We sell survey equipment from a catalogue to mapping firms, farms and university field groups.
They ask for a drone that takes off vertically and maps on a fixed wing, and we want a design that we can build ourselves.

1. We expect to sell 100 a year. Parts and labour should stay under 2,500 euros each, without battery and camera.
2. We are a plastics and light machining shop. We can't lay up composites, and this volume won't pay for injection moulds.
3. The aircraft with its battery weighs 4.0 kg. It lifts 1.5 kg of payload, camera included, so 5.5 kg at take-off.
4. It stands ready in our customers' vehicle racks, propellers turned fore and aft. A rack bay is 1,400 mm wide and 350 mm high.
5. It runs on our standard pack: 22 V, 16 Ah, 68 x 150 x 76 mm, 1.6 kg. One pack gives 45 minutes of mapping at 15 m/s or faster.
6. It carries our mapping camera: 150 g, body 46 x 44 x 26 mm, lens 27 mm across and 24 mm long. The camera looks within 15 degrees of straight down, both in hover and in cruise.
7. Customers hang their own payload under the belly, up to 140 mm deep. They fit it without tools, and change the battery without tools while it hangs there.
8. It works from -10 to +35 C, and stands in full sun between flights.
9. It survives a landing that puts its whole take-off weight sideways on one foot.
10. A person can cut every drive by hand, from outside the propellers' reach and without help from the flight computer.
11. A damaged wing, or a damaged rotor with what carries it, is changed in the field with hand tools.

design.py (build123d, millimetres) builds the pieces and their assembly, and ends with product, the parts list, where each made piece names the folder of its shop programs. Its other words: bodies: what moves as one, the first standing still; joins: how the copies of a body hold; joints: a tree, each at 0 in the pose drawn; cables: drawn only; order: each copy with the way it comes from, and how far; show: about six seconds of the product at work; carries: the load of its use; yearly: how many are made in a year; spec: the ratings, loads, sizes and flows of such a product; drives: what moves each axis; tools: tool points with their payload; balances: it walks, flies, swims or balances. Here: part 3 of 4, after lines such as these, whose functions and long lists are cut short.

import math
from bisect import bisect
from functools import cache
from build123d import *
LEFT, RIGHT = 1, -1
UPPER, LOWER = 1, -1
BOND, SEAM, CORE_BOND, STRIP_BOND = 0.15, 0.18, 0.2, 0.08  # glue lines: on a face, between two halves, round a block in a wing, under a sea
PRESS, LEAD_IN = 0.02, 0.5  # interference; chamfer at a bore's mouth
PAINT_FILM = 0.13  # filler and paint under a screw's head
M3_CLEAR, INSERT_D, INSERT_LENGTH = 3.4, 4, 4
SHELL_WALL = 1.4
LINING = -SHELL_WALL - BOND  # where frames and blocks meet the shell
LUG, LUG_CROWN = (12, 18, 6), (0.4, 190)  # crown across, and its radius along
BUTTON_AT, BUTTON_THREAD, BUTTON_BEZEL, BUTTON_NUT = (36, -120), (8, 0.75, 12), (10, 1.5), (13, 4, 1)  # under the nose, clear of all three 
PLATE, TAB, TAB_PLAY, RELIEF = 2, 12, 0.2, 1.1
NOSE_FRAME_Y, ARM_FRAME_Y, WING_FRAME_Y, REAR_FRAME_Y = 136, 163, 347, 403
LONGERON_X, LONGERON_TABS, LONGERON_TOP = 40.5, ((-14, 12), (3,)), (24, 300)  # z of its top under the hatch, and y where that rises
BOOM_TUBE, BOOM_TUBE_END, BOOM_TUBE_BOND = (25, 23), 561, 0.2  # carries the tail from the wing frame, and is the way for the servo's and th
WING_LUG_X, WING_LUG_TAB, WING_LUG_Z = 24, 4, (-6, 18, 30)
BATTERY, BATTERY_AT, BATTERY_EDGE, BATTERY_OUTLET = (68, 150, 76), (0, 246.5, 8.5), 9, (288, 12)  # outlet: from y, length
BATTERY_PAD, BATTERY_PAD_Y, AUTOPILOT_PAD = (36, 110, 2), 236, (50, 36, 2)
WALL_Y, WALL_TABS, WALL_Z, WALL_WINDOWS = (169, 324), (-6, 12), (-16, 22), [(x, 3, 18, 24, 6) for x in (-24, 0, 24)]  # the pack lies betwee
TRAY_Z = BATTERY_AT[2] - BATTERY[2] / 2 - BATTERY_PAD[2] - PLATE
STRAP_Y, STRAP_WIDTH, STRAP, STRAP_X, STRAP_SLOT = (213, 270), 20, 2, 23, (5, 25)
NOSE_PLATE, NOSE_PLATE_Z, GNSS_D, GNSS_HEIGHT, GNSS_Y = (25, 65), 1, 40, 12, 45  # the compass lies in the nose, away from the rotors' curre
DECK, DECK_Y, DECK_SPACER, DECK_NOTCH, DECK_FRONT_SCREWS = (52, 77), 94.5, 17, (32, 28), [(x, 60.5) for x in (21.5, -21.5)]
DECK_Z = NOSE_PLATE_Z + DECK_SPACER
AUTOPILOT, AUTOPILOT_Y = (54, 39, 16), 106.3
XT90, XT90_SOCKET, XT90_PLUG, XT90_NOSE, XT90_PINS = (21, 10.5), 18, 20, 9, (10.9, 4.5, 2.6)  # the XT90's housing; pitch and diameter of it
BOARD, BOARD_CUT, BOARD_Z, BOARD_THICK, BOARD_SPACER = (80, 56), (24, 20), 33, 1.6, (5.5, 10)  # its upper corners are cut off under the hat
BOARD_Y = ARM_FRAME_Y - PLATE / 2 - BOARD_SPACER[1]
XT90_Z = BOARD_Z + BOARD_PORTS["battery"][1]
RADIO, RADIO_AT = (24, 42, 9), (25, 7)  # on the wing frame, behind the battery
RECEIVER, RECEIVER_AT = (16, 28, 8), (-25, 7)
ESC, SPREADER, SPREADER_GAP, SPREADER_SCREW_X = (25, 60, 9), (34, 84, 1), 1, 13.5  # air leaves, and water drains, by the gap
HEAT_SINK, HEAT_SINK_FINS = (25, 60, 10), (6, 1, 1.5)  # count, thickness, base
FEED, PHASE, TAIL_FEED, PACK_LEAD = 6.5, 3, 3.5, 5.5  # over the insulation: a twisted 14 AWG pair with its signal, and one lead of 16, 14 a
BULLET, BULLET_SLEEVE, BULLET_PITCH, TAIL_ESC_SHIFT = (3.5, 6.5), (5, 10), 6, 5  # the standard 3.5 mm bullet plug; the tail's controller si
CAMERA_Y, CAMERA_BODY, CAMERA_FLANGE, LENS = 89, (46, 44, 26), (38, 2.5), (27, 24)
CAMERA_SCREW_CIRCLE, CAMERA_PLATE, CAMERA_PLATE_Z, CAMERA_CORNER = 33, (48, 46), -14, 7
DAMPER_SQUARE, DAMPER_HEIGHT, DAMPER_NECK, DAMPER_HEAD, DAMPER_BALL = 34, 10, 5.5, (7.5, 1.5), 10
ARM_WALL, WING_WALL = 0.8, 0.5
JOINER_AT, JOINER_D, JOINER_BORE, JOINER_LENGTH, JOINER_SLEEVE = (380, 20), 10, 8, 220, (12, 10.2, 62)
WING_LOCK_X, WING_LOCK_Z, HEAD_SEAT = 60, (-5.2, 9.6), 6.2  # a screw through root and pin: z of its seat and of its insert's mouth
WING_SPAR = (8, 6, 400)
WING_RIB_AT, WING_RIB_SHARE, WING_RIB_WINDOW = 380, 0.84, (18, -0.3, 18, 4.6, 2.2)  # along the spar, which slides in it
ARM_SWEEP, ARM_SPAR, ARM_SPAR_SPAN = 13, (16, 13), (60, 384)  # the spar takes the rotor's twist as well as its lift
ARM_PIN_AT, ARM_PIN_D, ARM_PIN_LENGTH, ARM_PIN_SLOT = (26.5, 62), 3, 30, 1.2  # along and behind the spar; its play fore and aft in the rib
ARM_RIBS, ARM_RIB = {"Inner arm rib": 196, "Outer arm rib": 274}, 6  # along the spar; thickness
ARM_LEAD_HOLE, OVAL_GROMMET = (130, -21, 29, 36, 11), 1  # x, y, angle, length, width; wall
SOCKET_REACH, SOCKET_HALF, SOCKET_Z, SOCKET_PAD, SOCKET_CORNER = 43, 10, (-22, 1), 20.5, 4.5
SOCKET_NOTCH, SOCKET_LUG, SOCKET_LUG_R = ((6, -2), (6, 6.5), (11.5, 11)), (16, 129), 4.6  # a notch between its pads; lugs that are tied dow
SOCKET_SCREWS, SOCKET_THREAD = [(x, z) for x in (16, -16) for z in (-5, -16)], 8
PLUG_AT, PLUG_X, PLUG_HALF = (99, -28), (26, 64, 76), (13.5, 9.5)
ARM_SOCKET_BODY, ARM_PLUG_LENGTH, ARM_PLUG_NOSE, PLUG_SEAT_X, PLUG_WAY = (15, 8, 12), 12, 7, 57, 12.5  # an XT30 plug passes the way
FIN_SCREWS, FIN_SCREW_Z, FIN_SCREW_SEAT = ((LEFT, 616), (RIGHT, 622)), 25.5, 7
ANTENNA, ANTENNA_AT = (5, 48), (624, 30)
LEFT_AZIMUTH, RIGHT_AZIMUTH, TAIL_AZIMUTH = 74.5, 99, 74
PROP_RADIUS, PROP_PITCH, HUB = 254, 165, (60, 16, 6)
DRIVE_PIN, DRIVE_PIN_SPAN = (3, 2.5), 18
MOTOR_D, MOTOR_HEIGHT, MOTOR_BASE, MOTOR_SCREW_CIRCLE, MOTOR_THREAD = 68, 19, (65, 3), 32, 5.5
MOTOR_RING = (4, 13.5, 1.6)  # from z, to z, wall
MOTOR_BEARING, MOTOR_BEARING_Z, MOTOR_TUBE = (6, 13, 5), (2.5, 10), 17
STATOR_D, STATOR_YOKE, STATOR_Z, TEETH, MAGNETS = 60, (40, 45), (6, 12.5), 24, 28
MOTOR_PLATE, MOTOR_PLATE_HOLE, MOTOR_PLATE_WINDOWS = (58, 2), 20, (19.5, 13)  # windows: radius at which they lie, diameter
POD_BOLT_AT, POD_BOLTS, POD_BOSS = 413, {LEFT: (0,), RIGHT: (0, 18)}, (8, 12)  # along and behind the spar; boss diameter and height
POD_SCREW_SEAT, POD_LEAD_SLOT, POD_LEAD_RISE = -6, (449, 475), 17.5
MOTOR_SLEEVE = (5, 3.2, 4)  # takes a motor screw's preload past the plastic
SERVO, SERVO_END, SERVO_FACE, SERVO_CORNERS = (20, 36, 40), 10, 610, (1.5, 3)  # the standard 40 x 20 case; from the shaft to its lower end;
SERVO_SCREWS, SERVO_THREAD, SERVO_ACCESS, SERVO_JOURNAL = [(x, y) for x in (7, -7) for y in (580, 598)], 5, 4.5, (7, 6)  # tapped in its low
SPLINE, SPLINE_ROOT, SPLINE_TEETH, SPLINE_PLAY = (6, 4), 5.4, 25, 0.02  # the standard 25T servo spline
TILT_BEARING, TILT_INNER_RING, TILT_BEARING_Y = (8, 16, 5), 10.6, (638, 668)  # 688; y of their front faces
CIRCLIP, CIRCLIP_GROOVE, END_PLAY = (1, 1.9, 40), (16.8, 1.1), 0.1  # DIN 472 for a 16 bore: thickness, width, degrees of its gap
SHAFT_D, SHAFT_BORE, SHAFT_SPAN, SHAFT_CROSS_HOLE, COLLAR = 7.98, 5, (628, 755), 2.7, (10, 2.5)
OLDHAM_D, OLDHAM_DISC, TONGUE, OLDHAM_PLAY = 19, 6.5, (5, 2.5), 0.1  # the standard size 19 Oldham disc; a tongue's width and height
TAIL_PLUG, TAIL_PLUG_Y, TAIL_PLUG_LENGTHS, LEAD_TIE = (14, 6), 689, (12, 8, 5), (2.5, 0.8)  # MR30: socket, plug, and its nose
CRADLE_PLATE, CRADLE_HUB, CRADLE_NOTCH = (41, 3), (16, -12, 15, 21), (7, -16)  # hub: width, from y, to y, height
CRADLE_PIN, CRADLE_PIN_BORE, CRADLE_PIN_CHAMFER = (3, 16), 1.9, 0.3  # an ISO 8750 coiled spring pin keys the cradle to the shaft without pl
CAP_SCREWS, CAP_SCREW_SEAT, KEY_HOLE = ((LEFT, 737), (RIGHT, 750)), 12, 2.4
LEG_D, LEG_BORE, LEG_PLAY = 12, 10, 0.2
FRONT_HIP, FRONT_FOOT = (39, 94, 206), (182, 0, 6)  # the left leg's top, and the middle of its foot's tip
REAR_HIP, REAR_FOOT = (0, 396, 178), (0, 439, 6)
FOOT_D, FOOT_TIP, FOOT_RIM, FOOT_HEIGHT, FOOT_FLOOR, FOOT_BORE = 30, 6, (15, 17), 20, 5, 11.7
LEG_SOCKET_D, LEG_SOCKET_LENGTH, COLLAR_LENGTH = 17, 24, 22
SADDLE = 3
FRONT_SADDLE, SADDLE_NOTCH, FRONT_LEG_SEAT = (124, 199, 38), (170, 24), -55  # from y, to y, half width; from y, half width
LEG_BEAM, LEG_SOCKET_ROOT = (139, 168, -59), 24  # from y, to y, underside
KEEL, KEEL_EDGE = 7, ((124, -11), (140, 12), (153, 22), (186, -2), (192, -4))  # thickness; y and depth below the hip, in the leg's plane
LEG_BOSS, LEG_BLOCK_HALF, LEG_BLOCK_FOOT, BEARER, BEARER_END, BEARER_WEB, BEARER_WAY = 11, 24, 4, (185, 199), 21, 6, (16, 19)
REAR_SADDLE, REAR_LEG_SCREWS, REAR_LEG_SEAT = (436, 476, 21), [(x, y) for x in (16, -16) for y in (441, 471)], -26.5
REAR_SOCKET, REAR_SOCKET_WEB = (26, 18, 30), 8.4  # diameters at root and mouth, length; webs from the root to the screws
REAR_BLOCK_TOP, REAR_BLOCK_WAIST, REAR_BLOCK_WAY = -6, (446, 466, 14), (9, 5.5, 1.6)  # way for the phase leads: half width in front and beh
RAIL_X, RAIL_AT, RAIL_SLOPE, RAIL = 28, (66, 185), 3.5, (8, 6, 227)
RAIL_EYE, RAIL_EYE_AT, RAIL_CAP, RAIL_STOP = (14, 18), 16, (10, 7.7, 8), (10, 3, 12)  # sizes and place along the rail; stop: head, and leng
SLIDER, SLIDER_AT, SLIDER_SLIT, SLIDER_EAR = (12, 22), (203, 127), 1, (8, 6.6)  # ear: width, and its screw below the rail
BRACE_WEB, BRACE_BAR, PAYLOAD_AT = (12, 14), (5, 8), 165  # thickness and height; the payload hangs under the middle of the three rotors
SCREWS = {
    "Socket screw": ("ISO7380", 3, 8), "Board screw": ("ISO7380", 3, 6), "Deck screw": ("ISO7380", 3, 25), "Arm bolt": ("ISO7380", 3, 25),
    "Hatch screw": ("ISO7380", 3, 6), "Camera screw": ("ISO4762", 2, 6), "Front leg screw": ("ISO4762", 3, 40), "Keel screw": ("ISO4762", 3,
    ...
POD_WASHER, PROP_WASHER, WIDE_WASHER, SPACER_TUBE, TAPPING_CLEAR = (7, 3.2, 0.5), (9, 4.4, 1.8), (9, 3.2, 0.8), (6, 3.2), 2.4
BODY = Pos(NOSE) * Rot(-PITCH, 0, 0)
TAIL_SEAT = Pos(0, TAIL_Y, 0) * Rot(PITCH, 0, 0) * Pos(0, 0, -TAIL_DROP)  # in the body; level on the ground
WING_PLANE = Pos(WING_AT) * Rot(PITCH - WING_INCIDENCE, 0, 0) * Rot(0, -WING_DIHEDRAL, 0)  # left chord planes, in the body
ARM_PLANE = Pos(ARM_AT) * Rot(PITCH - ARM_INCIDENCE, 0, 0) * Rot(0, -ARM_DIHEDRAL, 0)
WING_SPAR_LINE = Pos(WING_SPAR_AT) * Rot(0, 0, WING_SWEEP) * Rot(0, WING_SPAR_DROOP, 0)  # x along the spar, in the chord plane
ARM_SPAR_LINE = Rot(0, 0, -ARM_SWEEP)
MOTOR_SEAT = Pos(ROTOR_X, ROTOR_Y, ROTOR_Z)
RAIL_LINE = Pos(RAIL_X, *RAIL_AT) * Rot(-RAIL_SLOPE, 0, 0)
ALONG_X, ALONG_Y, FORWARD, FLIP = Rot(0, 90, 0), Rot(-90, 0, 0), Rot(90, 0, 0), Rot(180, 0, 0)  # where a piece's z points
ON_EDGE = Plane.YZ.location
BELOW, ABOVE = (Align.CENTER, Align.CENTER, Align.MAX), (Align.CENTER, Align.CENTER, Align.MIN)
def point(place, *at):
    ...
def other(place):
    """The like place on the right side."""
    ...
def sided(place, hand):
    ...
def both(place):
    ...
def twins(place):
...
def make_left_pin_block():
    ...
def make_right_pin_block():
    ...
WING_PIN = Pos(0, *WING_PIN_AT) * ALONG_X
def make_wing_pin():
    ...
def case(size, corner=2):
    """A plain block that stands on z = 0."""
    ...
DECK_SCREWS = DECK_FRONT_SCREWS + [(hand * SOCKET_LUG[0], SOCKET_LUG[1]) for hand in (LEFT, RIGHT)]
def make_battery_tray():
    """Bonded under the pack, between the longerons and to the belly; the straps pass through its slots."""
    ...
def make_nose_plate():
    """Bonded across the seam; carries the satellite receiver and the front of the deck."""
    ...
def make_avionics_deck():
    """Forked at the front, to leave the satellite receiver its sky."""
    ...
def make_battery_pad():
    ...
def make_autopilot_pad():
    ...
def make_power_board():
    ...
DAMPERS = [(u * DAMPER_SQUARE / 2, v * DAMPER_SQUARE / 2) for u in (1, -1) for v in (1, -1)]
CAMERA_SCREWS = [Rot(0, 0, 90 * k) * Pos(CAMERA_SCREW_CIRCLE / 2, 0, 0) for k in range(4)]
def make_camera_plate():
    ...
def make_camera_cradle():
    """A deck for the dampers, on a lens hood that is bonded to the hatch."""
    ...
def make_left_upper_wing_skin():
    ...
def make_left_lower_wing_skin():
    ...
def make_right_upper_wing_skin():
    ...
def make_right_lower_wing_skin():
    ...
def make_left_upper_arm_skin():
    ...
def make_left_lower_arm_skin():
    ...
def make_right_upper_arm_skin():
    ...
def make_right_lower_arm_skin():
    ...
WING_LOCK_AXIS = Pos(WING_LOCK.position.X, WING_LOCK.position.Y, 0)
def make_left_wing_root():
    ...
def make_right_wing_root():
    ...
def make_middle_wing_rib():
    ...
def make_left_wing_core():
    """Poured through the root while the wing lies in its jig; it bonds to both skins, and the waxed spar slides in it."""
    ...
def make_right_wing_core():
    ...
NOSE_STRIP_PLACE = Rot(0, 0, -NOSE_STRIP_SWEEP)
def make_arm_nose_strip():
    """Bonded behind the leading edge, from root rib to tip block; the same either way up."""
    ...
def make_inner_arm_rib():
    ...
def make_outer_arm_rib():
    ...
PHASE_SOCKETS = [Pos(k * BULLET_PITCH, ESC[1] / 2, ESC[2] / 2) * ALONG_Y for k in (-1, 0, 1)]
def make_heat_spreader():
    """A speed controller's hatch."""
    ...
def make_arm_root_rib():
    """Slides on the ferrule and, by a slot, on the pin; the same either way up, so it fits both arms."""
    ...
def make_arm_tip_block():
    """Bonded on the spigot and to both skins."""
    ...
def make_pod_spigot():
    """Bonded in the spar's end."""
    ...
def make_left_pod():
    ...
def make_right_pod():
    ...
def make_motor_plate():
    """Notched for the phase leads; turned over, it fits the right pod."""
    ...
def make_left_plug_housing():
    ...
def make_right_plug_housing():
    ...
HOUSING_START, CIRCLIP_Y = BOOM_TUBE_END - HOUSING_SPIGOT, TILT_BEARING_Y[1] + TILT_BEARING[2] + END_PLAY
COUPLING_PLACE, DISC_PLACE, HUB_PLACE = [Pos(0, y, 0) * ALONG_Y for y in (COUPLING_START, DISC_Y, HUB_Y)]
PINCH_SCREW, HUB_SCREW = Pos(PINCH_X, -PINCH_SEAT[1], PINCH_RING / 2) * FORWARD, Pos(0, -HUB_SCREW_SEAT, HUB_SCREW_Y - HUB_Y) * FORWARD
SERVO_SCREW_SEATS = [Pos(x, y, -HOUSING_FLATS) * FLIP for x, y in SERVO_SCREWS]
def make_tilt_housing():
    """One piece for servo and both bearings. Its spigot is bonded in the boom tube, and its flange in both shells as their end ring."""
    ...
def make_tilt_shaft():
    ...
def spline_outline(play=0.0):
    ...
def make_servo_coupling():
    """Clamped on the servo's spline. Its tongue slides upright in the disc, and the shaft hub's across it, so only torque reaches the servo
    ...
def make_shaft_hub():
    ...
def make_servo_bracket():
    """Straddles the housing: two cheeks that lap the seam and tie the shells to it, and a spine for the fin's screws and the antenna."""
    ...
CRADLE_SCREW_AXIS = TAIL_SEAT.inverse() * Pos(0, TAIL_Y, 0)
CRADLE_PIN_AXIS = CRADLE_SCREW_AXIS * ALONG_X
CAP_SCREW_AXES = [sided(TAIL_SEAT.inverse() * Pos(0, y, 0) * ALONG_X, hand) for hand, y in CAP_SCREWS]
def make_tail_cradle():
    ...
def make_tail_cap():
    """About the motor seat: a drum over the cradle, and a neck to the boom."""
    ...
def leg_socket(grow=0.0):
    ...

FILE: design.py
def make_front_leg_bracket():
    """A saddle on the belly with a beam from socket to socket; in each leg's plane a keel leads its moment to two screws far apart."""
    (front, rear, half), (notch, notch_half), (beam_front, beam_rear, floor), legs = FRONT_SADDLE, SADDLE_NOTCH, LEG_BEAM, both(FRONT_SOCKET)
    with BuildPart() as bracket:
        add(hull(SADDLE, front - 10, rear + 10))
        with BuildSketch(Plane.XY.offset(-5)):
            add(opening((front, rear, half, 5)))
            add(opening((notch, rear + 20, notch_half, 10)), mode=Mode.SUBTRACT)
        extrude(amount=-70, mode=Mode.INTERSECT)
        extrude(Pos(0, 0, floor) * opening((beam_front, beam_rear, half, 5)), amount=25)
        for plane in both(KEEL_PLANE):
            with BuildSketch(plane * ON_EDGE):
                Polygon((front, -20), (KEEL_EDGE[-1][0], -20), *KEEL_EDGE[::-1], align=None)
            extrude(amount=KEEL / 2, both=True)
        add([p * leg_socket() for p in legs] + [rod(p, WIDE_WASHER[0] + 0.6, -10, 0) for p in FRONT_LEG_SCREWS] + [rod(p, LEG_BOSS, -12, 0) for p in KEEL_SCREWS])
        add([bore(p, LEG_D + LEG_PLAY, 0, LEG_SOCKET_LENGTH) for p in legs], mode=Mode.SUBTRACT)
        add([rod(p, LEG_SOCKET_D + 2, LEG_SOCKET_LENGTH, 2 * LEG_SOCKET_LENGTH) for p in legs] + [hull(BOND, front - 20, rear + 20)], mode=Mode.SUBTRACT)
        add([rod(p, size, start, 30) for p in FRONT_LEG_SCREWS + KEEL_SCREWS for size, start in ((M3_CLEAR, -20), (WIDE_WASHER[0] + 0.4, 0))], mode=Mode.SUBTRACT)
    return bracket.part


def make_rear_leg_socket():
    """A cone on the belly; crossed webs lead the leg's moment to four screws far apart."""
    (front, rear, half), (root, mouth, length), leg, screws = REAR_SADDLE, REAR_SOCKET, BODY.inverse() * REAR_LEG, [Pos(x, y, 0) * FLIP for x, y in REAR_LEG_SCREWS]
    with BuildPart() as bracket:
        add(hull(SADDLE, front - 10, rear + 10))
        extrude(Pos(0, 0, -5) * opening((front, rear, half, 5)), amount=-70, mode=Mode.INTERSECT)
        with BuildSketch(Plane.XY.offset(REAR_LEG_SEAT)):
            for corner in REAR_LEG_SCREWS[:2]:
                SlotCenterPoint((0, (front + rear) / 2), corner, REAR_SOCKET_WEB)
        extrude(amount=REAR_BLOCK_TOP - SADDLE - REAR_LEG_SEAT)
        add(leg * turned((0, -16), (root / 2, -16), (root / 2, 0), (mouth / 2, length), (0, length)))
        add([bore(leg, LEG_D + LEG_PLAY, 0, length), hull(BOND, front - 20, rear + 20)], mode=Mode.SUBTRACT)
        add([rod(p, M3_CLEAR, 0, 70) for p in screws], mode=Mode.SUBTRACT)
    return bracket.part


def make_front_leg_block():
    """Bonded inside the belly, ahead of the nose frame; the front leg screws pass through its two posts into the arm socket."""
    front, rear = FRONT_SADDLE[0], NOSE_FRAME_Y - PLATE / 2
    with BuildPart() as block:
        extrude(Pos(0, 0, SOCKET_Z[0]) * opening((front, rear, LEG_BLOCK_HALF, 1)), amount=-40)
        add(hull(LINING, front - 10, rear + 10), mode=Mode.INTERSECT)
        add(hull(LINING - LEG_BLOCK_FOOT, front - 10, rear + 10), mode=Mode.SUBTRACT)
        with Locations(*[(hand * SOCKET_LUG[0], (front + rear) / 2, SOCKET_Z[0]) for hand in (LEFT, RIGHT)]):
            Box(2 * SOCKET_LUG_R, rear - front, SOCKET_Z[0] - hull_height(SOCKET_LUG[0] + SOCKET_LUG_R, front, LOWER, LINING) - 0.5, align=BELOW)
        with Locations((0, (front + rear) / 2, hull_height(0, rear, LOWER, LINING) + LUG[2] + 3)):
            Box(2 * SOCKET_LUG[0], rear - front, LEG_BLOCK_FOOT, align=ABOVE)
            Box(LUG[0] + 1, rear - front, 20, align=BELOW, mode=Mode.SUBTRACT)
        add([rod(p, M3_CLEAR, -40, 0) for p in FRONT_LEG_SCREWS], mode=Mode.SUBTRACT)
    return block.part


def make_tray_bearer():
    """Bonded between belly, longerons and battery tray; its inserts stand on shoulders and take the keel screws."""
    front, rear = BEARER
    with BuildPart() as bearer:
        extrude(Pos(0, 0, TRAY_Z) * opening((front, rear, LONGERON_X - PLATE / 2, 1)), amount=-30)
        add(hull(LINING, front - 10, rear + 10), mode=Mode.INTERSECT)
        with Locations((0, rear, TRAY_Z)):
            Box(2 * BEARER_END, 2 * (rear - front - BEARER_WEB), 30, align=BELOW, mode=Mode.SUBTRACT)
        with BuildSketch(Plane.XZ.offset(-rear)):
            with Locations((0, TRAY_Z)):
                RectangleRounded(*BEARER_WAY, 4)
        extrude(amount=rear - front, mode=Mode.SUBTRACT)
        add([rod(p, M3_CLEAR, -20, 0) for p in KEEL_INSERTS] + [rod(p, INSERT_D, -INSERT_LENGTH, 20) for p in KEEL_INSERTS], mode=Mode.SUBTRACT)
    return bearer.part


def make_rear_leg_block():
    """Bonded to the belly and under the boom tube; its inserts stand on shoulders and take the saddle's screws."""
    (front, rear, half), (start, end, waist), (wide, narrow, floor) = REAR_SADDLE, REAR_BLOCK_WAIST, REAR_BLOCK_WAY
    with BuildPart() as passage:
        with BuildSketch():
            Polygon((wide, front), (narrow, rear), (-narrow, rear), (-wide, front), align=None)
        extrude(amount=-30)
        add(hull(LINING - floor, front - 10, rear + 10), mode=Mode.INTERSECT)
    with BuildPart() as block:
        with BuildSketch(Plane.XY.offset(REAR_BLOCK_TOP)):
            add(opening((front, rear, half, 3)))
            add(windows([(hand * (waist + 10), (start + end) / 2, 20, end - start, 3) for hand in (LEFT, RIGHT)]), mode=Mode.SUBTRACT)
        extrude(amount=-30)
        with Locations(*[(x, y, REAR_BLOCK_TOP) for x, y in REAR_LEG_SCREWS]):
            CounterBoreHole(M3_CLEAR / 2, INSERT_D / 2, INSERT_LENGTH)
        add(hull(LINING, front - 10, rear + 10), mode=Mode.INTERSECT)
        add([passage.part, rod(ALONG_Y, BOOM_TUBE[0] + 2 * BOND, front, rear)], mode=Mode.SUBTRACT)
    return block.part


BRACE_EYE = RAIL_LINE * Pos(0, RAIL_EYE_AT, 0)
BRACE_PLACE = Pos(0, BRACE_EYE.position.Y, BRACE_EYE.position.Z)
SLIDER_SCREW = Pos(SLIDER[0] / 2, 0, -SLIDER_EAR[1]) * ALONG_X
SLIDER_INSERT = SLIDER_SCREW * Pos(0, 0, -SLIDER[0]) * FLIP


def make_cross_brace():
    """Bonded on both legs; the rails are bonded in its eyes."""
    leg, eye = BRACE_PLACE.inverse() * FRONT_LEG, BRACE_PLACE.inverse() * BRACE_EYE
    top, bottom = point(leg, 0, 0, LEG_SOCKET_LENGTH + 5), point(leg, 0, 0, LEG_SOCKET_LENGTH + COLLAR_LENGTH)
    web = [(RAIL_X, BRACE_WEB[1] / 2 - 1), (top.X, top.Z), (bottom.X - 4, bottom.Z - 1), (RAIL_X, -BRACE_WEB[1] / 2 - 1)]
    with BuildPart() as brace:
        with BuildSketch(Plane.XZ):
            Polygon(*web[::-1], align=None)
            mirror(about=Plane.YZ)
        extrude(amount=BRACE_WEB[0] / 2, both=True)
        Box(2 * RAIL_X, *BRACE_BAR)
        add([rod(p, LEG_SOCKET_D, LEG_SOCKET_LENGTH, LEG_SOCKET_LENGTH + COLLAR_LENGTH) for p in both(leg)])
        add([rod(p * ALONG_Y, RAIL_EYE[0], -RAIL_EYE[1] / 2, RAIL_EYE[1] / 2) for p in both(eye)])
        add([bore(p, LEG_D + LEG_PLAY, 0, LEG_SOCKET_LENGTH + COLLAR_LENGTH) for p in both(leg)] + [p * leg_socket(LEG_PLAY) for p in both(leg)], mode=Mode.SUBTRACT)
        add([bore(p * ALONG_Y, RAIL[0] + 0.2, -RAIL_EYE[1] / 2 - 1, RAIL_EYE[1] / 2) for p in both(eye)], mode=Mode.SUBTRACT)
    return brace.part


def make_rail_slider():
    """A slit collar that a thumb screw draws round the rail; a payload's hooks lie between two of them."""
    (outside, length), (ear, drop) = SLIDER, SLIDER_EAR
    with BuildPart() as slider:
        add(rod(ALONG_Y, outside, -length / 2, length / 2))
        with BuildSketch(Plane.YZ):
            with Locations((0, -drop / 2)):
                SlotCenterToCenter(drop, ear, rotation=90)
            Rectangle(2 * ear, 2 * ear, align=(Align.CENTER, Align.MIN), mode=Mode.SUBTRACT)
        extrude(amount=outside / 2, both=True)
        add(bore(ALONG_Y, RAIL[0] + 0.2, -length / 2 - 1, length / 2), mode=Mode.SUBTRACT)
        Box(SLIDER_SLIT, length, 20, align=BELOW, mode=Mode.SUBTRACT)
        add([rod(SLIDER_SCREW, M3_CLEAR, -outside, 0), rod(SLIDER_INSERT, INSERT_D, -INSERT_LENGTH, 0)], mode=Mode.SUBTRACT)
    return slider.part


def make_rail_stop():
    """Bonded in a rail's rear end; no slider or hook passes its head."""
    (head, thick, length), stem = RAIL_STOP, RAIL[1] / 2 - 0.1
    return turned((0, -length), (stem - LEAD_IN, -length), (stem, LEAD_IN - length), (stem, 0), (head / 2, 0), (head / 2, thick - 1), (head / 2 - 1, thick), (0, thick))


def make_foot():
    slope = math.radians(25)
    with BuildPart() as foot:
        with BuildSketch(Plane.XZ):
            with BuildLine():
                tip = CenterArc((0, 0), FOOT_TIP, -90, 90 - math.degrees(slope))
                Polyline(tip @ 1, (FOOT_D / 2, FOOT_RIM[0]), (FOOT_D / 2 - 0.2, FOOT_RIM[1]), (LEG_D / 2 + 2, FOOT_HEIGHT), (FOOT_BORE / 2, FOOT_HEIGHT), (FOOT_BORE / 2, FOOT_FLOOR), (0, FOOT_FLOOR), tip @ 0)
            make_face()
        revolve(axis=Axis.Z)
    return foot.part


# Bought units


@cache
def tube(outside, inside, length):
    with BuildPart() as piece:
        with BuildSketch():
            Circle(outside / 2)
            if inside:
                Circle(inside / 2, mode=Mode.SUBTRACT)
        extrude(amount=length)
    return piece.part


def make_motor_base():
    d, thick = MOTOR_BASE
    seat = MOTOR_BEARING[1] / 2
    with BuildPart() as base:
        add(turned((seat, 0), (d / 2 - 1, 0), (d / 2, 1), (d / 2, thick), (MOTOR_TUBE / 2, thick), (MOTOR_TUBE / 2, MOTOR_BEARING_Z[1] + MOTOR_BEARING[2]), (seat, MOTOR_BEARING_Z[1] + MOTOR_BEARING[2]),
                   (seat, MOTOR_BEARING_Z[1]), (seat - 0.7, MOTOR_BEARING_Z[1]), (seat - 0.7, MOTOR_BEARING_Z[0] + MOTOR_BEARING[2]), (seat, MOTOR_BEARING_Z[0] + MOTOR_BEARING[2])))
        with Locations(*MOTOR_SCREWS):
            Cylinder(3, MOTOR_THREAD, align=ABOVE)
            Hole(1.5)
    return base.part


TOOTH = (2.4, 1, 6.4)  # width, and depth and width of its shoe


def make_motor_stator():
    with BuildPart() as stator:
        with BuildSketch(Plane.XY.offset(STATOR_Z[0])):
            Circle(STATOR_YOKE[1] / 2)
            Circle(STATOR_YOKE[0] / 2, mode=Mode.SUBTRACT)
            Circle(MOTOR_TUBE / 2 + 2.5)
            Rectangle(STATOR_YOKE[0] + 1, 3)
            Rectangle(3, STATOR_YOKE[0] + 1)
            Circle(MOTOR_TUBE / 2, mode=Mode.SUBTRACT)
            with PolarLocations(STATOR_D / 2 - 0.2, TEETH):
                Rectangle((STATOR_D - STATOR_YOKE[0]) / 2 - 1, TOOTH[0], align=(Align.MAX, Align.CENTER))
                Rectangle(*TOOTH[1:], align=(Align.MAX, Align.CENTER))
        extrude(amount=STATOR_Z[1] - STATOR_Z[0])
    return stator.part


def make_motor_winding():
    start, length, stack = STATOR_YOKE[1] / 2 + 0.3, (STATOR_D - STATOR_YOKE[1]) / 2 - TOOTH[1] - 0.7, STATOR_Z[1] - STATOR_Z[0]
    with BuildPart() as coil:
        with BuildSketch(Plane.YZ.offset(start)):
            RectangleRounded(TOOTH[0] + 3.2, stack + 4, 2)
            Rectangle(TOOTH[0], stack, mode=Mode.SUBTRACT)
        extrude(amount=length)
    with BuildPart() as winding:
        with Locations((0, 0, sum(STATOR_Z) / 2)):
            with PolarLocations(0, TEETH):
                add(coil.part)
        with Locations((0, 0, STATOR_Z[1] + 0.4)):
            add(tube(2 * start + 2, 2 * start - 3, 1.2))
    return winding.part


def make_motor_bearing():
    inside, outside, wide = MOTOR_BEARING
    return tube(outside, inside + 0.04, wide)


def make_motor_bell():
    """With its shaft and the clip under the lower bearing."""
    r, shaft, top = MOTOR_D / 2 - 1, MOTOR_BEARING[0] / 2, MOTOR_BEARING_Z[1] + MOTOR_BEARING[2] + 0.05
    clip = MOTOR_BEARING_Z[0] - 0.05
    with BuildPart() as bell:
        add(turned((0, 0.5), (shaft, 0.5), (shaft, clip - 0.7), (shaft + 1.2, clip - 0.7), (shaft + 1.2, clip), (shaft, clip), (shaft, top), (shaft + 1.2, top), (shaft + 1.2, top + 1), (r - 3, top + 1),
                   (r - 3, MOTOR_RING[1]), (r, MOTOR_RING[1]), (r, MOTOR_HEIGHT - 2.5), (r - 1.5, MOTOR_HEIGHT), (2, MOTOR_HEIGHT), (2, MOTOR_HEIGHT - 8), (0, MOTOR_HEIGHT - 8)))
        with Locations(*[(s * DRIVE_PIN_SPAN / 2, 0, MOTOR_HEIGHT) for s in (1, -1)]):
            Cylinder(DRIVE_PIN[0] / 2, DRIVE_PIN[1], align=ABOVE)
    return bell.part


def make_motor_magnet_ring():
    start, end, wall = MOTOR_RING
    with BuildPart() as magnets:
        with BuildSketch(Plane.XY.offset(start)):
            Circle(MOTOR_D / 2)
            Circle(MOTOR_D / 2 - wall, mode=Mode.SUBTRACT)
            with PolarLocations(STATOR_D / 2 + 0.4, MAGNETS):
                Rectangle(2.4, 5.4, align=(Align.MIN, Align.CENTER))
        extrude(amount=end - start)
    return magnets.part


def propeller(turning):
    with BuildPart() as prop:
        Box(*HUB)
        fillet(prop.edges().filter_by(Axis.X), 1.5)
        with PolarLocations(0, 2):
            add(blade(turning))
        Hole(2.1)
        with Locations(*[(s * DRIVE_PIN_SPAN / 2, 0, z * HUB[2] / 2) for s in (1, -1) for z in (1, -1)]):
            Cylinder(DRIVE_PIN[0] / 2 + 0.03, 2 * DRIVE_PIN[1] + 0.2, mode=Mode.SUBTRACT)
    return prop.part


def make_clockwise_propeller():
    return propeller(-1)


def make_anticlockwise_propeller():
    return propeller(1)


SERVO_TAPS = [Pos(x, SERVO_END, y - SERVO_FACE) * FORWARD for x, y in SERVO_SCREWS]


def make_servo():
    wide, deep, long = SERVO
    with BuildPart() as servo:
        with Locations((0, SERVO_END - long / 2, 0)):
            Box(wide, long, deep, align=BELOW)
        for end, radius in zip((-1, 0), SERVO_CORNERS):
            fillet(servo.edges().filter_by(Axis.Z).group_by(Axis.Y)[end], radius)
        add([rod(p, 2, 0, SERVO_THREAD) for p in SERVO_TAPS], mode=Mode.SUBTRACT)
        Cylinder(SERVO_JOURNAL[0] / 2 + 0.03, SERVO_JOURNAL[1], align=BELOW, mode=Mode.SUBTRACT)
    return servo.part


def make_coupling_disc():
    with BuildPart() as disc:
        Cylinder(OLDHAM_D / 2, OLDHAM_DISC, align=ABOVE)
        for z, rotation in ((0, 90), (OLDHAM_DISC, 0)):
            with Locations(Pos(0, 0, z) * Rot(0, 0, rotation)):
                Box(2 * OLDHAM_D, TONGUE[0], 2 * TONGUE[1], mode=Mode.SUBTRACT)
    return disc.part


def make_circlip():
    """Drawn without its eyes"""
    (thick, wide, gap), outside = CIRCLIP, CIRCLIP_GROOVE[0] / 2
    with BuildPart() as clip:
        with BuildSketch(Plane.XZ):
            with Locations((outside, 0)):
                Rectangle(wide, thick, align=(Align.MAX, Align.MIN))
        revolve(axis=Axis.Z, revolution_arc=360 - gap)
    return clip.part


def make_cradle_pin():
    """Its coils are drawn as one wall"""
    with BuildPart() as pin:
        Cylinder(CRADLE_PIN[0] / 2 + PRESS, CRADLE_PIN[1])
        chamfer(pin.edges().filter_by(GeomType.CIRCLE), CRADLE_PIN_CHAMFER)
        Hole(CRADLE_PIN_BORE / 2)
    return pin.part


def make_servo_output():
    with BuildPart() as output:
        Cylinder(SERVO_JOURNAL[0] / 2, SERVO_JOURNAL[1], align=BELOW)
        with BuildSketch():
            Polygon(*spline_outline(), align=None)
        extrude(amount=SPLINE[1])
        add(rod(Pos(), 3, -2, SPLINE[1]), mode=Mode.SUBTRACT)
    return output.part


def make_battery():
    start, length = BATTERY_OUTLET
    with BuildPart() as pack:
        Box(*BATTERY)
        fillet(pack.edges().filter_by(Axis.Y), BATTERY_EDGE)
        with Locations((0, start + length / 2 - BATTERY_AT[1], BATTERY[2] / 2)):
            Box(XT90[0], length, XT90_Z + PACK_LEAD / 2 + 0.5 - BATTERY_AT[2] - BATTERY[2] / 2, align=ABOVE)
    return pack.part


def make_battery_strap():
    """Round the pack, and through two slots under the tray."""
    with BuildPart() as strap:
        for wall, mode in ((STRAP, Mode.ADD), (0, Mode.SUBTRACT)):
            with BuildSketch(Plane.XZ):
                RectangleRounded(BATTERY[0] + 2 * wall, BATTERY[2] + 2 * wall, BATTERY_EDGE + wall)
                Rectangle(2 * STRAP_X - STRAP + 2 * wall, BATTERY_AT[2] - TRAY_Z + wall, align=(Align.CENTER, Align.MAX))
            extrude(amount=STRAP_WIDTH / 2, both=True, mode=mode)
    return strap.part


def make_speed_controller():
    with BuildPart() as controller:
        add(case(ESC))
        add([rod(p, BULLET[0], -BULLET[1] - 0.5, 0) for p in PHASE_SOCKETS], mode=Mode.SUBTRACT)
    return controller.part


def make_phase_plug():
    (pin, length), (sleeve, grip) = BULLET, BULLET_SLEEVE
    return turned((0, -length), (pin / 2 - LEAD_IN, -length), (pin / 2 + PRESS, LEAD_IN - length), (pin / 2 + PRESS, 0), (sleeve / 2, 0), (sleeve / 2, grip - 2), (PHASE / 2 + 0.3, grip), (0, grip))


def make_heat_sink():
    (wide, long, high), (count, thick, base) = HEAT_SINK, HEAT_SINK_FINS
    with BuildPart() as sink:
        Box(wide, long, base, align=ABOVE)
        with GridLocations((wide - thick) / (count - 1), 0, count, 1):
            Box(thick, long, high, align=ABOVE)
    return sink.part


def make_board_spacer():
    with BuildPart() as spacer:
        with BuildSketch():
            RegularPolygon(BOARD_SPACER[0] / 2, 6, major_radius=False)
        extrude(amount=BOARD_SPACER[1])
        Hole(1.5)
    return spacer.part


def plug_socket(size, depth):
    """A keyed socket, open toward +z."""
    with BuildPart() as socket:
        add(case(size))
        extrude(Pos(0, 0, size[2]) * plug_nose(size, 0), amount=-depth, mode=Mode.SUBTRACT)
    return socket.part


def plug_nose(size, play):
    with BuildSketch() as nose:
        Rectangle(size[0] - 2.4 - play, size[1] - 2.4 - play)
        chamfer(nose.vertices().group_by(Axis.X)[0], 1.5)
    return nose.sketch


def plug(size, depth):
    with BuildPart() as piece:
        add(case(size))
        extrude(plug_nose(size, -2 * PRESS), amount=-depth)
    return piece.part


def make_battery_socket():
    """The male half: its pins stand in a shroud, and their tails are soldered in the board."""
    pitch, d, length = XT90_PINS
    with BuildPart() as socket:
        add(plug_socket((*XT90, XT90_SOCKET), XT90_NOSE))
        with Locations((0, 0, -length)):
            with GridLocations(pitch, 0, 2, 1):
                Cylinder(d / 2, length + XT90_SOCKET - 1, align=ABOVE)
    return socket.part


def make_battery_plug():
    """The female half, so no live metal is bare on the pack."""
    with BuildPart() as piece:
        add(plug((*XT90, XT90_PLUG), XT90_NOSE))
        with GridLocations(XT90_PINS[0], 0, 2, 1):
            Cylinder(XT90_PINS[1] / 2, XT90_NOSE, align=BELOW, mode=Mode.SUBTRACT)
    return piece.part


def make_arm_receptacle():
    return plug_socket(ARM_SOCKET_BODY, ARM_PLUG_NOSE)


def make_arm_plug():
    return plug((*ARM_SOCKET_BODY[:2], ARM_PLUG_LENGTH), ARM_PLUG_NOSE)


def make_camera():
    with BuildPart() as camera:
        Cylinder(CAMERA_FLANGE[0] / 2, CAMERA_FLANGE[1], align=ABOVE)
        with Locations((0, 0, CAMERA_FLANGE[1])):
            add(case(CAMERA_BODY, 4))
        Cylinder(LENS[0] / 2, LENS[1], align=BELOW)
        with Locations((0, 0, -LENS[1])):
            Cylinder(LENS[0] / 2 - 3, 1.5, align=ABOVE, mode=Mode.SUBTRACT)
        with Locations(*CAMERA_SCREWS):
            Cylinder(1, 5, align=ABOVE, mode=Mode.SUBTRACT)
    return camera.part


def make_damper():
    neck, (head, thick), ball, inside = DAMPER_NECK / 2, DAMPER_HEAD, DAMPER_BALL / 2, 1.5
    half = [(ball, 2), (ball - 1, DAMPER_HEIGHT / 2), (neck, DAMPER_HEIGHT / 2), (neck, DAMPER_HEIGHT / 2 + PLATE), (head / 2, DAMPER_HEIGHT / 2 + PLATE), (neck, DAMPER_HEIGHT / 2 + PLATE + thick), (inside, DAMPER_HEIGHT / 2 + PLATE + thick)]
    return turned(*[(r, -z) for r, z in half[::-1]], *half)


def make_oval_grommet():
    with BuildPart() as grommet:
        for grow, start, amount in ((0, -ARM_WALL / 2, ARM_WALL), (OVAL_GROMMET, ARM_WALL / 2, OVAL_GROMMET), (OVAL_GROMMET, -ARM_WALL / 2, -OVAL_GROMMET)):
            with BuildSketch(Plane.XY.offset(start)):
                SlotOverall(*[size + 2 * grow for size in ARM_LEAD_HOLE[3:]])
                SlotOverall(*[size - 2 * OVAL_GROMMET for size in ARM_LEAD_HOLE[3:]], mode=Mode.SUBTRACT)
            extrude(amount=amount)
    return grommet.part


def make_tail_socket():
    return plug_socket((*TAIL_PLUG, TAIL_PLUG_LENGTHS[0]), TAIL_PLUG_LENGTHS[2])


def make_tail_plug():
    return plug((*TAIL_PLUG, TAIL_PLUG_LENGTHS[1]), TAIL_PLUG_LENGTHS[2])


TAIL_PLUG_DROP = (SHAFT_D + TAIL_PLUG[1]) / 2


def make_lead_tie():
    """Round the tilt shaft and the tail motor's socket."""
    wide, thick = LEAD_TIE
    with BuildPart() as tie:
        for wall, mode in ((thick, Mode.ADD), (0, Mode.SUBTRACT)):
            with BuildSketch():
                Circle(SHAFT_D / 2 + wall)
                with Locations((0, TAIL_PLUG_DROP)):
                    RectangleRounded(*[size + 2 * wall for size in TAIL_PLUG], 2 + wall)
                make_hull()
            extrude(amount=wide, mode=mode)
    return tie.part


def make_gnss_receiver():
    with BuildPart() as puck:
        Cylinder(GNSS_D / 2, GNSS_HEIGHT, align=ABOVE)
        fillet(puck.edges().sort_by(Axis.Z)[-1], 4)
    return puck.part


def make_arming_button():
    (d, _, length), (bezel, high) = BUTTON_THREAD, BUTTON_BEZEL
    return turned((0, -length), (d / 2, -length), (d / 2, 0), (bezel / 2, 0), (bezel / 2 - 0.6, high), (2.6, high), (2.6, high + 1), (0, high + 1))


def make_button_nut():
    with BuildPart() as nut:
        with BuildSketch():
            RegularPolygon(BUTTON_NUT[0] / 2, 6, major_radius=False, rotation=30)
        extrude(amount=BUTTON_NUT[1])
        Hole(BUTTON_THREAD[0] / 2)
    return nut.part


def make_rail_cap():
    d, grip, length = RAIL_CAP
    with BuildPart() as cap:
        with Locations((0, 0, -3)):
            Cylinder(d / 2, length, align=ABOVE)
        fillet(cap.edges().sort_by(Axis.Z)[0], 2.5)
        Cylinder(grip / 2, length, align=ABOVE, mode=Mode.SUBTRACT)
    return cap.part


HEADS = {("ISO7380", 3): (5.7, 1.65, 2), ("ISO7380", 4): (7.6, 2.2, 2.5), ("ISO4762", 2): (3.8, 2, 1.5), ("ISO4762", 2.5): (4.5, 2.5, 2), ("ISO4762", 3): (5.5, 3, 2.5),
         ("ISO7045", 2): (4, 1.6, 1.3), ("TAPPING", 2.2): (4.2, 1.8, 1.3), ("ISO4026", 3): (3, 0, 1.5), ("knurled thumb screw", 3): (9, 3.5, 0)}  # head diameter and height, key


@cache
def screw(name):
    standard, d, length = SCREWS[name]
    across, high, key = HEADS[standard, d]
    point_length = 0.8 * d if standard == "TAPPING" else 0.12 * d
    shank = [(0, -length), (0.2 if standard == "TAPPING" else d / 2 - point_length, -length), (d / 2, point_length - length), (d / 2, 0)]
    domed = standard in ("ISO7380", "ISO7045", "TAPPING")
    head = [(across / 2, 0), (across / 2, 0.2 * high), (0.4 * across, 0.65 * high), (0.22 * across, high)] if domed else [(across / 2, 0), (across / 2, high - 0.3), (across / 2 - 0.3, high)]
    with BuildPart() as piece:
        add(turned(*shank, *(head if high else []), (0, high)))
        if key:
            with BuildSketch(Plane.XY.offset(high)):
                RegularPolygon(key / 2, 6, major_radius=False)
            extrude(amount=-(0.6 * high or 2), mode=Mode.SUBTRACT)
    return piece.part


@cache
def make_lock_nut():
    with BuildPart() as nut:
        with BuildSketch():
            RegularPolygon(2.75, 6, major_radius=False)
        extrude(amount=2.4)
        Cylinder(2.5, 4, align=ABOVE)
        Hole(1.5)
    return nut.part


@cache
def make_insert(outside=INSERT_D, thread=3, length=INSERT_LENGTH):
    return turned((thread / 2, 0), (outside / 2, 0), (outside / 2, -length), (thread / 2, -length))


# Places, in the body unless they start with BODY or lie on the ground

WING_SPAR_PLACE, ARM_SPAR_PLACE = WING_PLANE * WING_SPAR_LINE, ARM_PLANE * ARM_SPAR_LINE
HATCH_LUGS = [p * Pos(0, 0, -SHELL_WALL - PAINT_FILM) for p in HATCH_SCREWS]
BOARD_PLACE = Pos(0, BOARD_Y, BOARD_Z) * FORWARD
LOCKS = both(WING_PLANE * WING_LOCK_AXIS)
POD_BOLT_PLACES = [sided(ARM_SPAR_PLACE * Pos(POD_BOLT_AT, aft), hand) for hand in (LEFT, RIGHT) for aft in POD_BOLTS[hand]]
SPREADERS = [*both(ARM_SPAR_PLACE * ARM_SPREADER), TAIL_SPREADER]
RIB_SCREW_SEATS = [sided(ARM_PLANE * p, hand) * Pos(0, 0, PAINT_FILM) for hand in (LEFT, RIGHT) for p, *_ in RIB_SCREW_HOLES]
OVAL_GROMMETS = both(ARM_PLANE * under_arm(*ARM_LEAD_HOLE[:3]) * Pos(0, 0, ARM_WALL / 2))
RADIO_WALL = WING_FRAME_Y - PLATE / 2
RECEPTACLES = both(Pos(PLUG_SEAT_X, *PLUG_AT) * ON_EDGE)

SERVO_PLACE, CAMERA_PLACE = Pos(0, SERVO_FACE, 0) * ALONG_Y, Pos(0, CAMERA_Y, CAMERA_PLATE_Z)
TILT_BEARINGS = [Pos(0, y, 0) * ALONG_Y for y in TILT_BEARING_Y]
TAIL_SOCKET = Pos(0, TAIL_PLUG_Y, -TAIL_PLUG_DROP) * ALONG_Y
CONTROLLERS = [p * turn * Pos(0, 0, SPREADER[2]) for p, turn in zip(SPREADERS, (Rot(0, 0, 180), Rot(0, 0, 180), Pos(0, -TAIL_ESC_SHIFT, 0)))]  # sockets toward the motor
MOTORS = [*both(MOTOR_SEAT), BODY * TAIL_SEAT * FLIP]
ROTORS = [p * Rot(0, 0, a) for p, a in zip(MOTORS, (LEFT_AZIMUTH, RIGHT_AZIMUTH, -TAIL_AZIMUTH))]
HUBS = [p * Pos(0, 0, MOTOR_HEIGHT + HUB[2] / 2) for p in ROTORS]
FRONT_LEG_LENGTH, REAR_LEG_LENGTH = leg_length(FRONT_HIP, FRONT_FOOT), leg_length(REAR_HIP, REAR_FOOT)
FEET = [p * Pos(0, 0, length + FOOT_FLOOR) * FLIP for p, length in (*[(p, FRONT_LEG_LENGTH) for p in both(FRONT_LEG)], (REAR_LEG, REAR_LEG_LENGTH))]
RAILS = both(RAIL_LINE * ALONG_Y)
SLIDERS = [p * Rot(0, 0, turn) for at in SLIDER_AT for p, turn in zip(both(RAIL_LINE * Pos(0, at, 0)), (0, 180))]  # knobs outboard
MOTOR_SCREW_SEATS = [p * hole * Pos(0, 0, POD_SCREW_SEAT) * FLIP for p in MOTORS[:2] for hole in MOTOR_SCREWS]
ON_WASHER = Pos(0, 0, WIDE_WASHER[2])

if __name__ == "__main__":
    longeron, wing_lug, wall, strap, damper = make_longeron(), make_wing_lug(), make_battery_wall(), make_battery_strap(), make_damper()
    belly_lug, seam_strip, oval_grommet, wing_rib, standoff = make_hatch_lug(), make_seam_strip(), make_oval_grommet(), make_middle_wing_rib(), make_board_spacer()
    root_rib, inner_arm_rib, outer_arm_rib, tip_block = make_arm_root_rib(), make_inner_arm_rib(), make_outer_arm_rib(), make_arm_tip_block()
    ferrule, nose_strip, rail_stop, phase_plug = make_arm_ferrule(), make_arm_nose_strip(), make_rail_stop(), make_phase_plug()
    spigot, spreader, motor_plate, controller = make_pod_spigot(), make_heat_spreader(), make_motor_plate(), make_speed_controller()
    receptacle, arm_plug, slider, foot, rail_cap = make_arm_receptacle(), make_arm_plug(), make_rail_slider(), make_foot(), make_rail_cap()
    base, stator, winding, bell, magnets = make_motor_base(), make_motor_stator(), make_motor_winding(), make_motor_bell(), make_motor_magnet_ring()
    motor_bearing, anticlockwise, insert, nut = make_motor_bearing(), make_anticlockwise_propeller(), make_insert(), make_lock_nut()
    assembly = Compound(children=[
        BODY * make_lower_shell(),  # Lower shell-1
        BODY * make_upper_shell(),  # Upper shell-1
        BODY * make_battery_hatch(),  # Battery hatch-1
        BODY * make_hatch_tongue(),  # Hatch tongue-1
        BODY * make_hatch_post(),  # Hatch post-1
        BODY * make_left_coaming(),  # Left coaming-1
        BODY * make_right_coaming(),  # Right coaming-1
        *[BODY * p * seam_strip for p in twins(Pos())],  # Seam strip
        BODY * make_camera_hatch(),  # Camera hatch-1
        BODY * TAIL_SPREADER * make_controller_cradle(),  # Controller cradle-1
        BODY * make_fin(),  # Fin-1
        *[BODY * p * belly_lug for p in HATCH_LUGS],  # Hatch lug
        *[BODY * p * insert for p in (*[lug * Pos(0, 0, -0.2) for lug in HATCH_LUGS], HOOD_INSERT)],  # Hatch insert
        *[BODY * p * Pos(0, 0, PAINT_FILM) * screw("Hatch screw") for p in HATCH_SCREWS],  # Hatch screw
        *[BODY * sided(Pos(FIN_SCREW_SEAT, y, FIN_SCREW_Z) * ALONG_X, hand) * screw("Fin screw") for hand, y in FIN_SCREWS],  # Fin screw
        BODY * BUTTON * Pos(0, 0, PAINT_FILM) * make_arming_button(),  # Arming button-1
        BODY * BUTTON * Pos(0, 0, -SHELL_WALL - BUTTON_NUT[2]) * FLIP * make_button_nut(),  # Button nut-1
        BODY * Pos(0, NOSE_FRAME_Y, 0) * FORWARD * make_nose_frame(),  # Nose frame-1
        BODY * Pos(0, ARM_FRAME_Y, 0) * FORWARD * make_arm_frame(),  # Arm frame-1
        BODY * Pos(0, WING_FRAME_Y, 0) * FORWARD * make_wing_frame(),  # Wing frame-1
        BODY * Pos(0, REAR_FRAME_Y, 0) * FORWARD * make_rear_frame(),  # Rear frame-1
        *[BODY * Pos(hand * LONGERON_X, 0, 0) * ON_EDGE * longeron for hand in (LEFT, RIGHT)],  # Longeron
        *[BODY * Pos(0, y, 0) * FORWARD * wall for y in WALL_Y],  # Battery wall
        *[BODY * Pos(hand * WING_LUG_X, 0, 0) * ON_EDGE * wing_lug for hand in (LEFT, RIGHT)],  # Wing lug
        BODY * SOCKET_PLACE * make_arm_socket(),  # Arm socket-1
        *[BODY * Pos(x, ARM_FRAME_Y + PLATE / 2, z) * ALONG_Y * screw("Socket screw") for x, z in SOCKET_SCREWS],  # Socket screw
        *[BODY * SOCKET_PLACE * p * screw("Arm bolt") for p in ARM_BOLTS],  # Arm bolt
        *[BODY * SOCKET_PLACE * p * screw("Arm pinch screw") for p in ARM_PINCH_SCREWS],  # Arm pinch screw
        BODY * make_left_pin_block(),  # Left pin block-1
        BODY * make_right_pin_block(),  # Right pin block-1
        *[BODY * p * tube(ARM_PIN_D, 0, ARM_PIN_LENGTH) for p in both(ARM_PIN)],  # Arm pin
        BODY * WING_PIN * make_wing_pin(),  # Wing pin-1
        BODY * Pos(-JOINER_SLEEVE[2] / 2, *JOINER_AT) * ALONG_X * tube(*JOINER_SLEEVE),  # Joiner sleeve-1
        BODY * Pos(-JOINER_LENGTH / 2, *JOINER_AT) * ALONG_X * tube(JOINER_D, JOINER_BORE, JOINER_LENGTH),  # Wing joiner-1
        BODY * make_left_plug_housing(),  # Left plug housing-1
        BODY * make_right_plug_housing(),  # Right plug housing-1
        *[BODY * p * receptacle for p in RECEPTACLES],  # Arm receptacle
        *[BODY * p * Pos(0, 0, ARM_SOCKET_BODY[2]) * arm_plug for p in RECEPTACLES],  # Arm plug
        BODY * BOARD_PLACE * make_power_board(),  # Power board-1
        *[BODY * Pos(x, BOARD_Y, z) * ALONG_Y * standoff for x, z in BOARD_SCREWS],  # Board spacer
        *[BODY * Pos(x, y, z) * facing * screw("Board screw") for y, facing in ((BOARD_Y - BOARD_THICK, FORWARD), (ARM_FRAME_Y + PLATE / 2, ALONG_Y)) for x, z in BOARD_SCREWS],  # Board screw
        BODY * Pos(0, BOARD_Y, XT90_Z) * ALONG_Y * make_battery_socket(),  # Battery socket-1
        BODY * Pos(0, BOARD_Y + XT90_SOCKET, XT90_Z) * ALONG_Y * make_battery_plug(),  # Battery plug-1
        BODY * Pos(BATTERY_AT) * make_battery(),  # Battery-1
        *[BODY * Pos(0, y, BATTERY_AT[2]) * strap for y in STRAP_Y],  # Battery strap
        BODY * Pos(0, 0, TRAY_Z) * make_battery_tray(),  # Battery tray-1
        BODY * make_tray_bearer(),  # Tray bearer-1
        BODY * Pos(0, BATTERY_PAD_Y, TRAY_Z + PLATE) * make_battery_pad(),  # Battery pad-1
        BODY * Pos(0, 0, NOSE_PLATE_Z) * make_nose_plate(),  # Nose plate-1
        BODY * Pos(0, DECK_Y, DECK_Z) * make_avionics_deck(),  # Avionics deck-1
        *[BODY * Pos(x, y, NOSE_PLATE_Z) * tube(*SPACER_TUBE, DECK_SPACER) for x, y in DECK_SCREWS],  # Deck spacer
        *[BODY * Pos(x, y, DECK_Z + PLATE) * screw("Deck screw") for x, y in DECK_SCREWS],  # Deck screw
        *[BODY * Pos(x, y, NOSE_PLATE_Z - PLATE) * FLIP * nut for x, y in DECK_FRONT_SCREWS],  # Deck nut
        BODY * Pos(0, AUTOPILOT_Y, DECK_Z + PLATE) * make_autopilot_pad(),  # Autopilot pad-1
        BODY * Pos(0, AUTOPILOT_Y, DECK_Z + PLATE + AUTOPILOT_PAD[2]) * case(AUTOPILOT, 4),  # Autopilot-1
        BODY * Pos(0, GNSS_Y, NOSE_PLATE_Z) * make_gnss_receiver(),  # Satellite receiver-1
        BODY * Pos(RECEIVER_AT[0], RADIO_WALL, RECEIVER_AT[1]) * FORWARD * case(RECEIVER, 1),  # Control receiver-1
        BODY * Pos(RADIO_AT[0], RADIO_WALL, RADIO_AT[1]) * FORWARD * case(RADIO),  # Telemetry radio-1
        BODY * Pos(0, *ANTENNA_AT) * tube(ANTENNA[0], 0, ANTENNA[1]),  # Antenna-1
        *[BODY * p * controller for p in CONTROLLERS],  # Speed controller
        *[BODY * p * socket * phase_plug for p in CONTROLLERS for socket in PHASE_SOCKETS],  # Phase plug
        BODY * make_camera_cradle(),  # Camera cradle-1
        BODY * CAMERA_PLACE * make_camera_plate(),  # Camera plate-1
        BODY * CAMERA_PLACE * Pos(0, 0, PLATE) * make_camera(),  # Camera-1
        *[BODY * CAMERA_PLACE * Pos(x, y, -DAMPER_HEIGHT / 2) * damper for x, y in DAMPERS],  # Damper
        *[BODY * CAMERA_PLACE * p * FLIP * screw("Camera screw") for p in CAMERA_SCREWS],  # Camera screw
        BODY * WING_PLANE * make_left_upper_wing_skin(),  # Left upper wing skin-1
        BODY * WING_PLANE * make_left_lower_wing_skin(),  # Left lower wing skin-1
        BODY * WING_PLANE * make_left_wing_root(),  # Left wing root-1
        BODY * WING_PLANE * make_left_wing_core(),  # Left wing core-1
        BODY * other(WING_PLANE) * make_right_upper_wing_skin(),  # Right upper wing skin-1
        BODY * other(WING_PLANE) * make_right_lower_wing_skin(),  # Right lower wing skin-1
        BODY * other(WING_PLANE) * make_right_wing_root(),  # Right wing root-1
        BODY * other(WING_PLANE) * make_right_wing_core(),  # Right wing core-1
        *[BODY * p * tube(*WING_SPAR) for p in both(WING_SPAR_PLACE * ALONG_X)],  # Wing spar
        *[BODY * p * wing_rib for p in twins(WING_SPAR_PLACE * Pos(WING_RIB_AT, 0, 0) * ON_EDGE)],  # Middle wing rib
        *[BODY * p * Pos(0, 0, WING_LOCK_Z[1]) * insert for p in LOCKS],  # Lock insert
        *[BODY * p * Pos(0, 0, WING_LOCK_Z[0]) * FLIP * screw("Lock screw") for p in LOCKS],  # Lock screw
        BODY * ARM_PLANE * make_left_upper_arm_skin(),  # Left upper arm skin-1
        BODY * ARM_PLANE * make_left_lower_arm_skin(),  # Left lower arm skin-1
        BODY * other(ARM_PLANE) * make_right_upper_arm_skin(),  # Right upper arm skin-1
        BODY * other(ARM_PLANE) * make_right_lower_arm_skin(),  # Right lower arm skin-1
        *[BODY * p * Pos(0, 0, ARM_SPAR_SPAN[0]) * tube(*ARM_SPAR, ARM_SPAR_SPAN[1] - ARM_SPAR_SPAN[0]) for p in both(ARM_SPAR_AXIS)],  # Arm spar
        *[BODY * p * ferrule for p in both(FERRULE_PLACE)],  # Arm ferrule
        *[BODY * p * Pos(0, 0, ARM_SPAR_SPAN[1]) * spigot for p in both(ARM_SPAR_AXIS)],  # Pod spigot
        *[BODY * p * root_rib for p in twins(ARM_PLANE)],  # Arm root rib
        *[BODY * p * tip_block for p in twins(ARM_PLANE)],  # Arm tip block
        *[BODY * p * nose_strip for p in twins(ARM_PLANE * NOSE_STRIP_PLACE)],  # Arm nose strip
        *[BODY * p * inner_arm_rib for p in twins(ARM_SPAR_PLACE * Pos(ARM_RIBS["Inner arm rib"], 0, 0) * ON_EDGE)],  # Inner arm rib
        *[BODY * p * outer_arm_rib for p in twins(ARM_SPAR_PLACE * Pos(ARM_RIBS["Outer arm rib"], 0, 0) * ON_EDGE)],  # Outer arm rib
        *[BODY * p * screw("Rib screw") for p in RIB_SCREW_SEATS],  # Rib screw
        *[BODY * p * oval_grommet for p in OVAL_GROMMETS],  # Arm grommet
        *[BODY * p * spreader for p in SPREADERS],  # Heat spreader
        *[BODY * p * Pos(*at) * FLIP * screw("Spreader screw") for p in SPREADERS for at in SPREADER_SCREWS],  # Spreader screw
        BODY * TAIL_SPREADER * FLIP * make_heat_sink(),  # Heat sink-1
        MOTOR_SEAT * make_left_pod(),  # Left pod-1
        other(MOTOR_SEAT) * make_right_pod(),  # Right pod-1
        *[BODY * p * Pos(0, 0, -POD_BOSS[1]) * FLIP * screw("Pod bolt") for p in POD_BOLT_PLACES],  # Pod bolt
        *[BODY * p * Pos(0, 0, POD_BOSS[1]) * tube(*POD_WASHER) for p in POD_BOLT_PLACES],  # Pod washer
        *[BODY * p * Pos(0, 0, POD_BOSS[1] + POD_WASHER[2]) * nut for p in POD_BOLT_PLACES],  # Pod nut
        *[p * motor_plate for p in twins(MOTOR_SEAT * Pos(0, 0, -MOTOR_PLATE[1] / 2))],  # Motor plate
        *[p * FLIP * tube(*MOTOR_SLEEVE) for p in MOTOR_SCREW_SEATS],  # Motor sleeve
        *[p * tube(*WIDE_WASHER) for p in MOTOR_SCREW_SEATS],  # Motor washer
        *[p * ON_WASHER * screw("Front motor screw") for p in MOTOR_SCREW_SEATS],  # Front motor screw
        *[p * base for p in MOTORS],  # Motor base
        *[p * stator for p in MOTORS],  # Motor stator
        *[p * winding for p in MOTORS],  # Motor winding
        *[p * Pos(0, 0, z) * motor_bearing for p in MOTORS for z in MOTOR_BEARING_Z],  # Motor bearing
        *[p * bell for p in ROTORS],  # Motor bell
        *[p * magnets for p in ROTORS],  # Motor magnet ring
        HUBS[0] * make_clockwise_propeller(),  # Clockwise propeller-1
        *[p * anticlockwise for p in (HUBS[1], HUBS[2] * FLIP)],  # Anticlockwise propeller
        *[p * Pos(0, 0, HUB[2] / 2) * tube(*PROP_WASHER) for p in HUBS],  # Propeller washer
        *[p * Pos(0, 0, HUB[2] / 2 + PROP_WASHER[2]) * screw("Propeller screw") for p in HUBS],  # Propeller screw
        BODY * make_servo_bracket(),  # Servo bracket-1
        *[BODY * p * Pos(0, 0, PAINT_FILM) * screw("Bracket screw") for p in BRACKET_SCREWS],  # Bracket screw
        BODY * SERVO_PLACE * make_servo(),  # Servo-1
        BODY * SERVO_PLACE * make_servo_output(),  # Servo output-1
        *[BODY * p * screw("Servo screw") for p in SERVO_SCREW_SEATS],  # Servo screw
        BODY * COUPLING_PLACE * make_servo_coupling(),  # Servo coupling-1
        BODY * COUPLING_PLACE * PINCH_SCREW * screw("Pinch screw"),  # Pinch screw-1
        BODY * DISC_PLACE * make_coupling_disc(),  # Coupling disc-1
        BODY * HUB_PLACE * make_shaft_hub(),  # Shaft hub-1
        BODY * HUB_PLACE * HUB_SCREW * screw("Hub screw"),  # Hub screw-1
        BODY * Pos(0, BOOM_TUBE_END, 0) * FORWARD * tube(*BOOM_TUBE, BOOM_TUBE_END - RADIO_WALL),  # Boom tube-1
        BODY * make_tilt_housing(),  # Tilt housing-1
        BODY * Pos(0, CIRCLIP_Y, 0) * ALONG_Y * make_circlip(),  # Circlip-1
        BODY * TAIL_SOCKET * make_tail_socket(),  # Tail socket-1
        BODY * TAIL_SOCKET * Pos(0, 0, TAIL_PLUG_LENGTHS[0]) * make_tail_plug(),  # Tail plug-1
        BODY * Pos(0, TAIL_PLUG_Y + LEAD_TIE[0], 0) * ALONG_Y * make_lead_tie(),  # Lead tie-1
        *[BODY * p * Pos(0, 0, PAINT_FILM) * screw("Boom screw") for p in BOOM_SCREWS],  # Boom screw
        *[BODY * p * tube(TILT_BEARING[1], TILT_INNER_RING, TILT_BEARING[2]) for p in TILT_BEARINGS],  # Tilt bearing outer ring
        *[BODY * p * tube(TILT_INNER_RING, TILT_BEARING[0], TILT_BEARING[2]) for p in TILT_BEARINGS],  # Tilt bearing inner ring
        BODY * Pos(0, SHAFT_SPAN[0], 0) * ALONG_Y * make_tilt_shaft(),  # Tilt shaft-1
        BODY * TAIL_SEAT * make_tail_cradle(),  # Tail cradle-1
        BODY * TAIL_SEAT * CRADLE_SCREW_AXIS * Pos(0, 0, SHAFT_D / 2 + SCREWS["Cradle screw"][2]) * screw("Cradle screw"),  # Cradle screw-1
        BODY * TAIL_SEAT * CRADLE_PIN_AXIS * make_cradle_pin(),  # Cradle pin-1
        BODY * TAIL_SEAT * make_tail_cap(),  # Tail cap-1
        *[BODY * TAIL_SEAT * p * Pos(0, 0, CAP_SCREW_SEAT) * screw("Cap screw") for p in CAP_SCREW_AXES],  # Cap screw
        *[BODY * TAIL_SEAT * p * Pos(0, 0, CRADLE_PLATE[1]) * screw("Tail motor screw") for p in MOTOR_SCREWS],  # Tail motor screw
        BODY * make_front_leg_block(),  # Front leg block-1
        BODY * make_rear_leg_block(),  # Rear leg block-1
        *[BODY * p * insert for p in (*[Pos(x, y, REAR_BLOCK_TOP) for x, y in REAR_LEG_SCREWS], *KEEL_INSERTS)],  # Leg insert
        BODY * make_front_leg_bracket(),  # Front leg bracket-1
        BODY * make_rear_leg_socket(),  # Rear leg socket-1
        *[BODY * p * tube(*WIDE_WASHER) for p in FRONT_LEG_SCREWS + KEEL_SCREWS],  # Leg washer
        *[BODY * p * ON_WASHER * screw("Front leg screw") for p in FRONT_LEG_SCREWS],  # Front leg screw
        *[BODY * p * ON_WASHER * screw("Keel screw") for p in KEEL_SCREWS],  # Keel screw
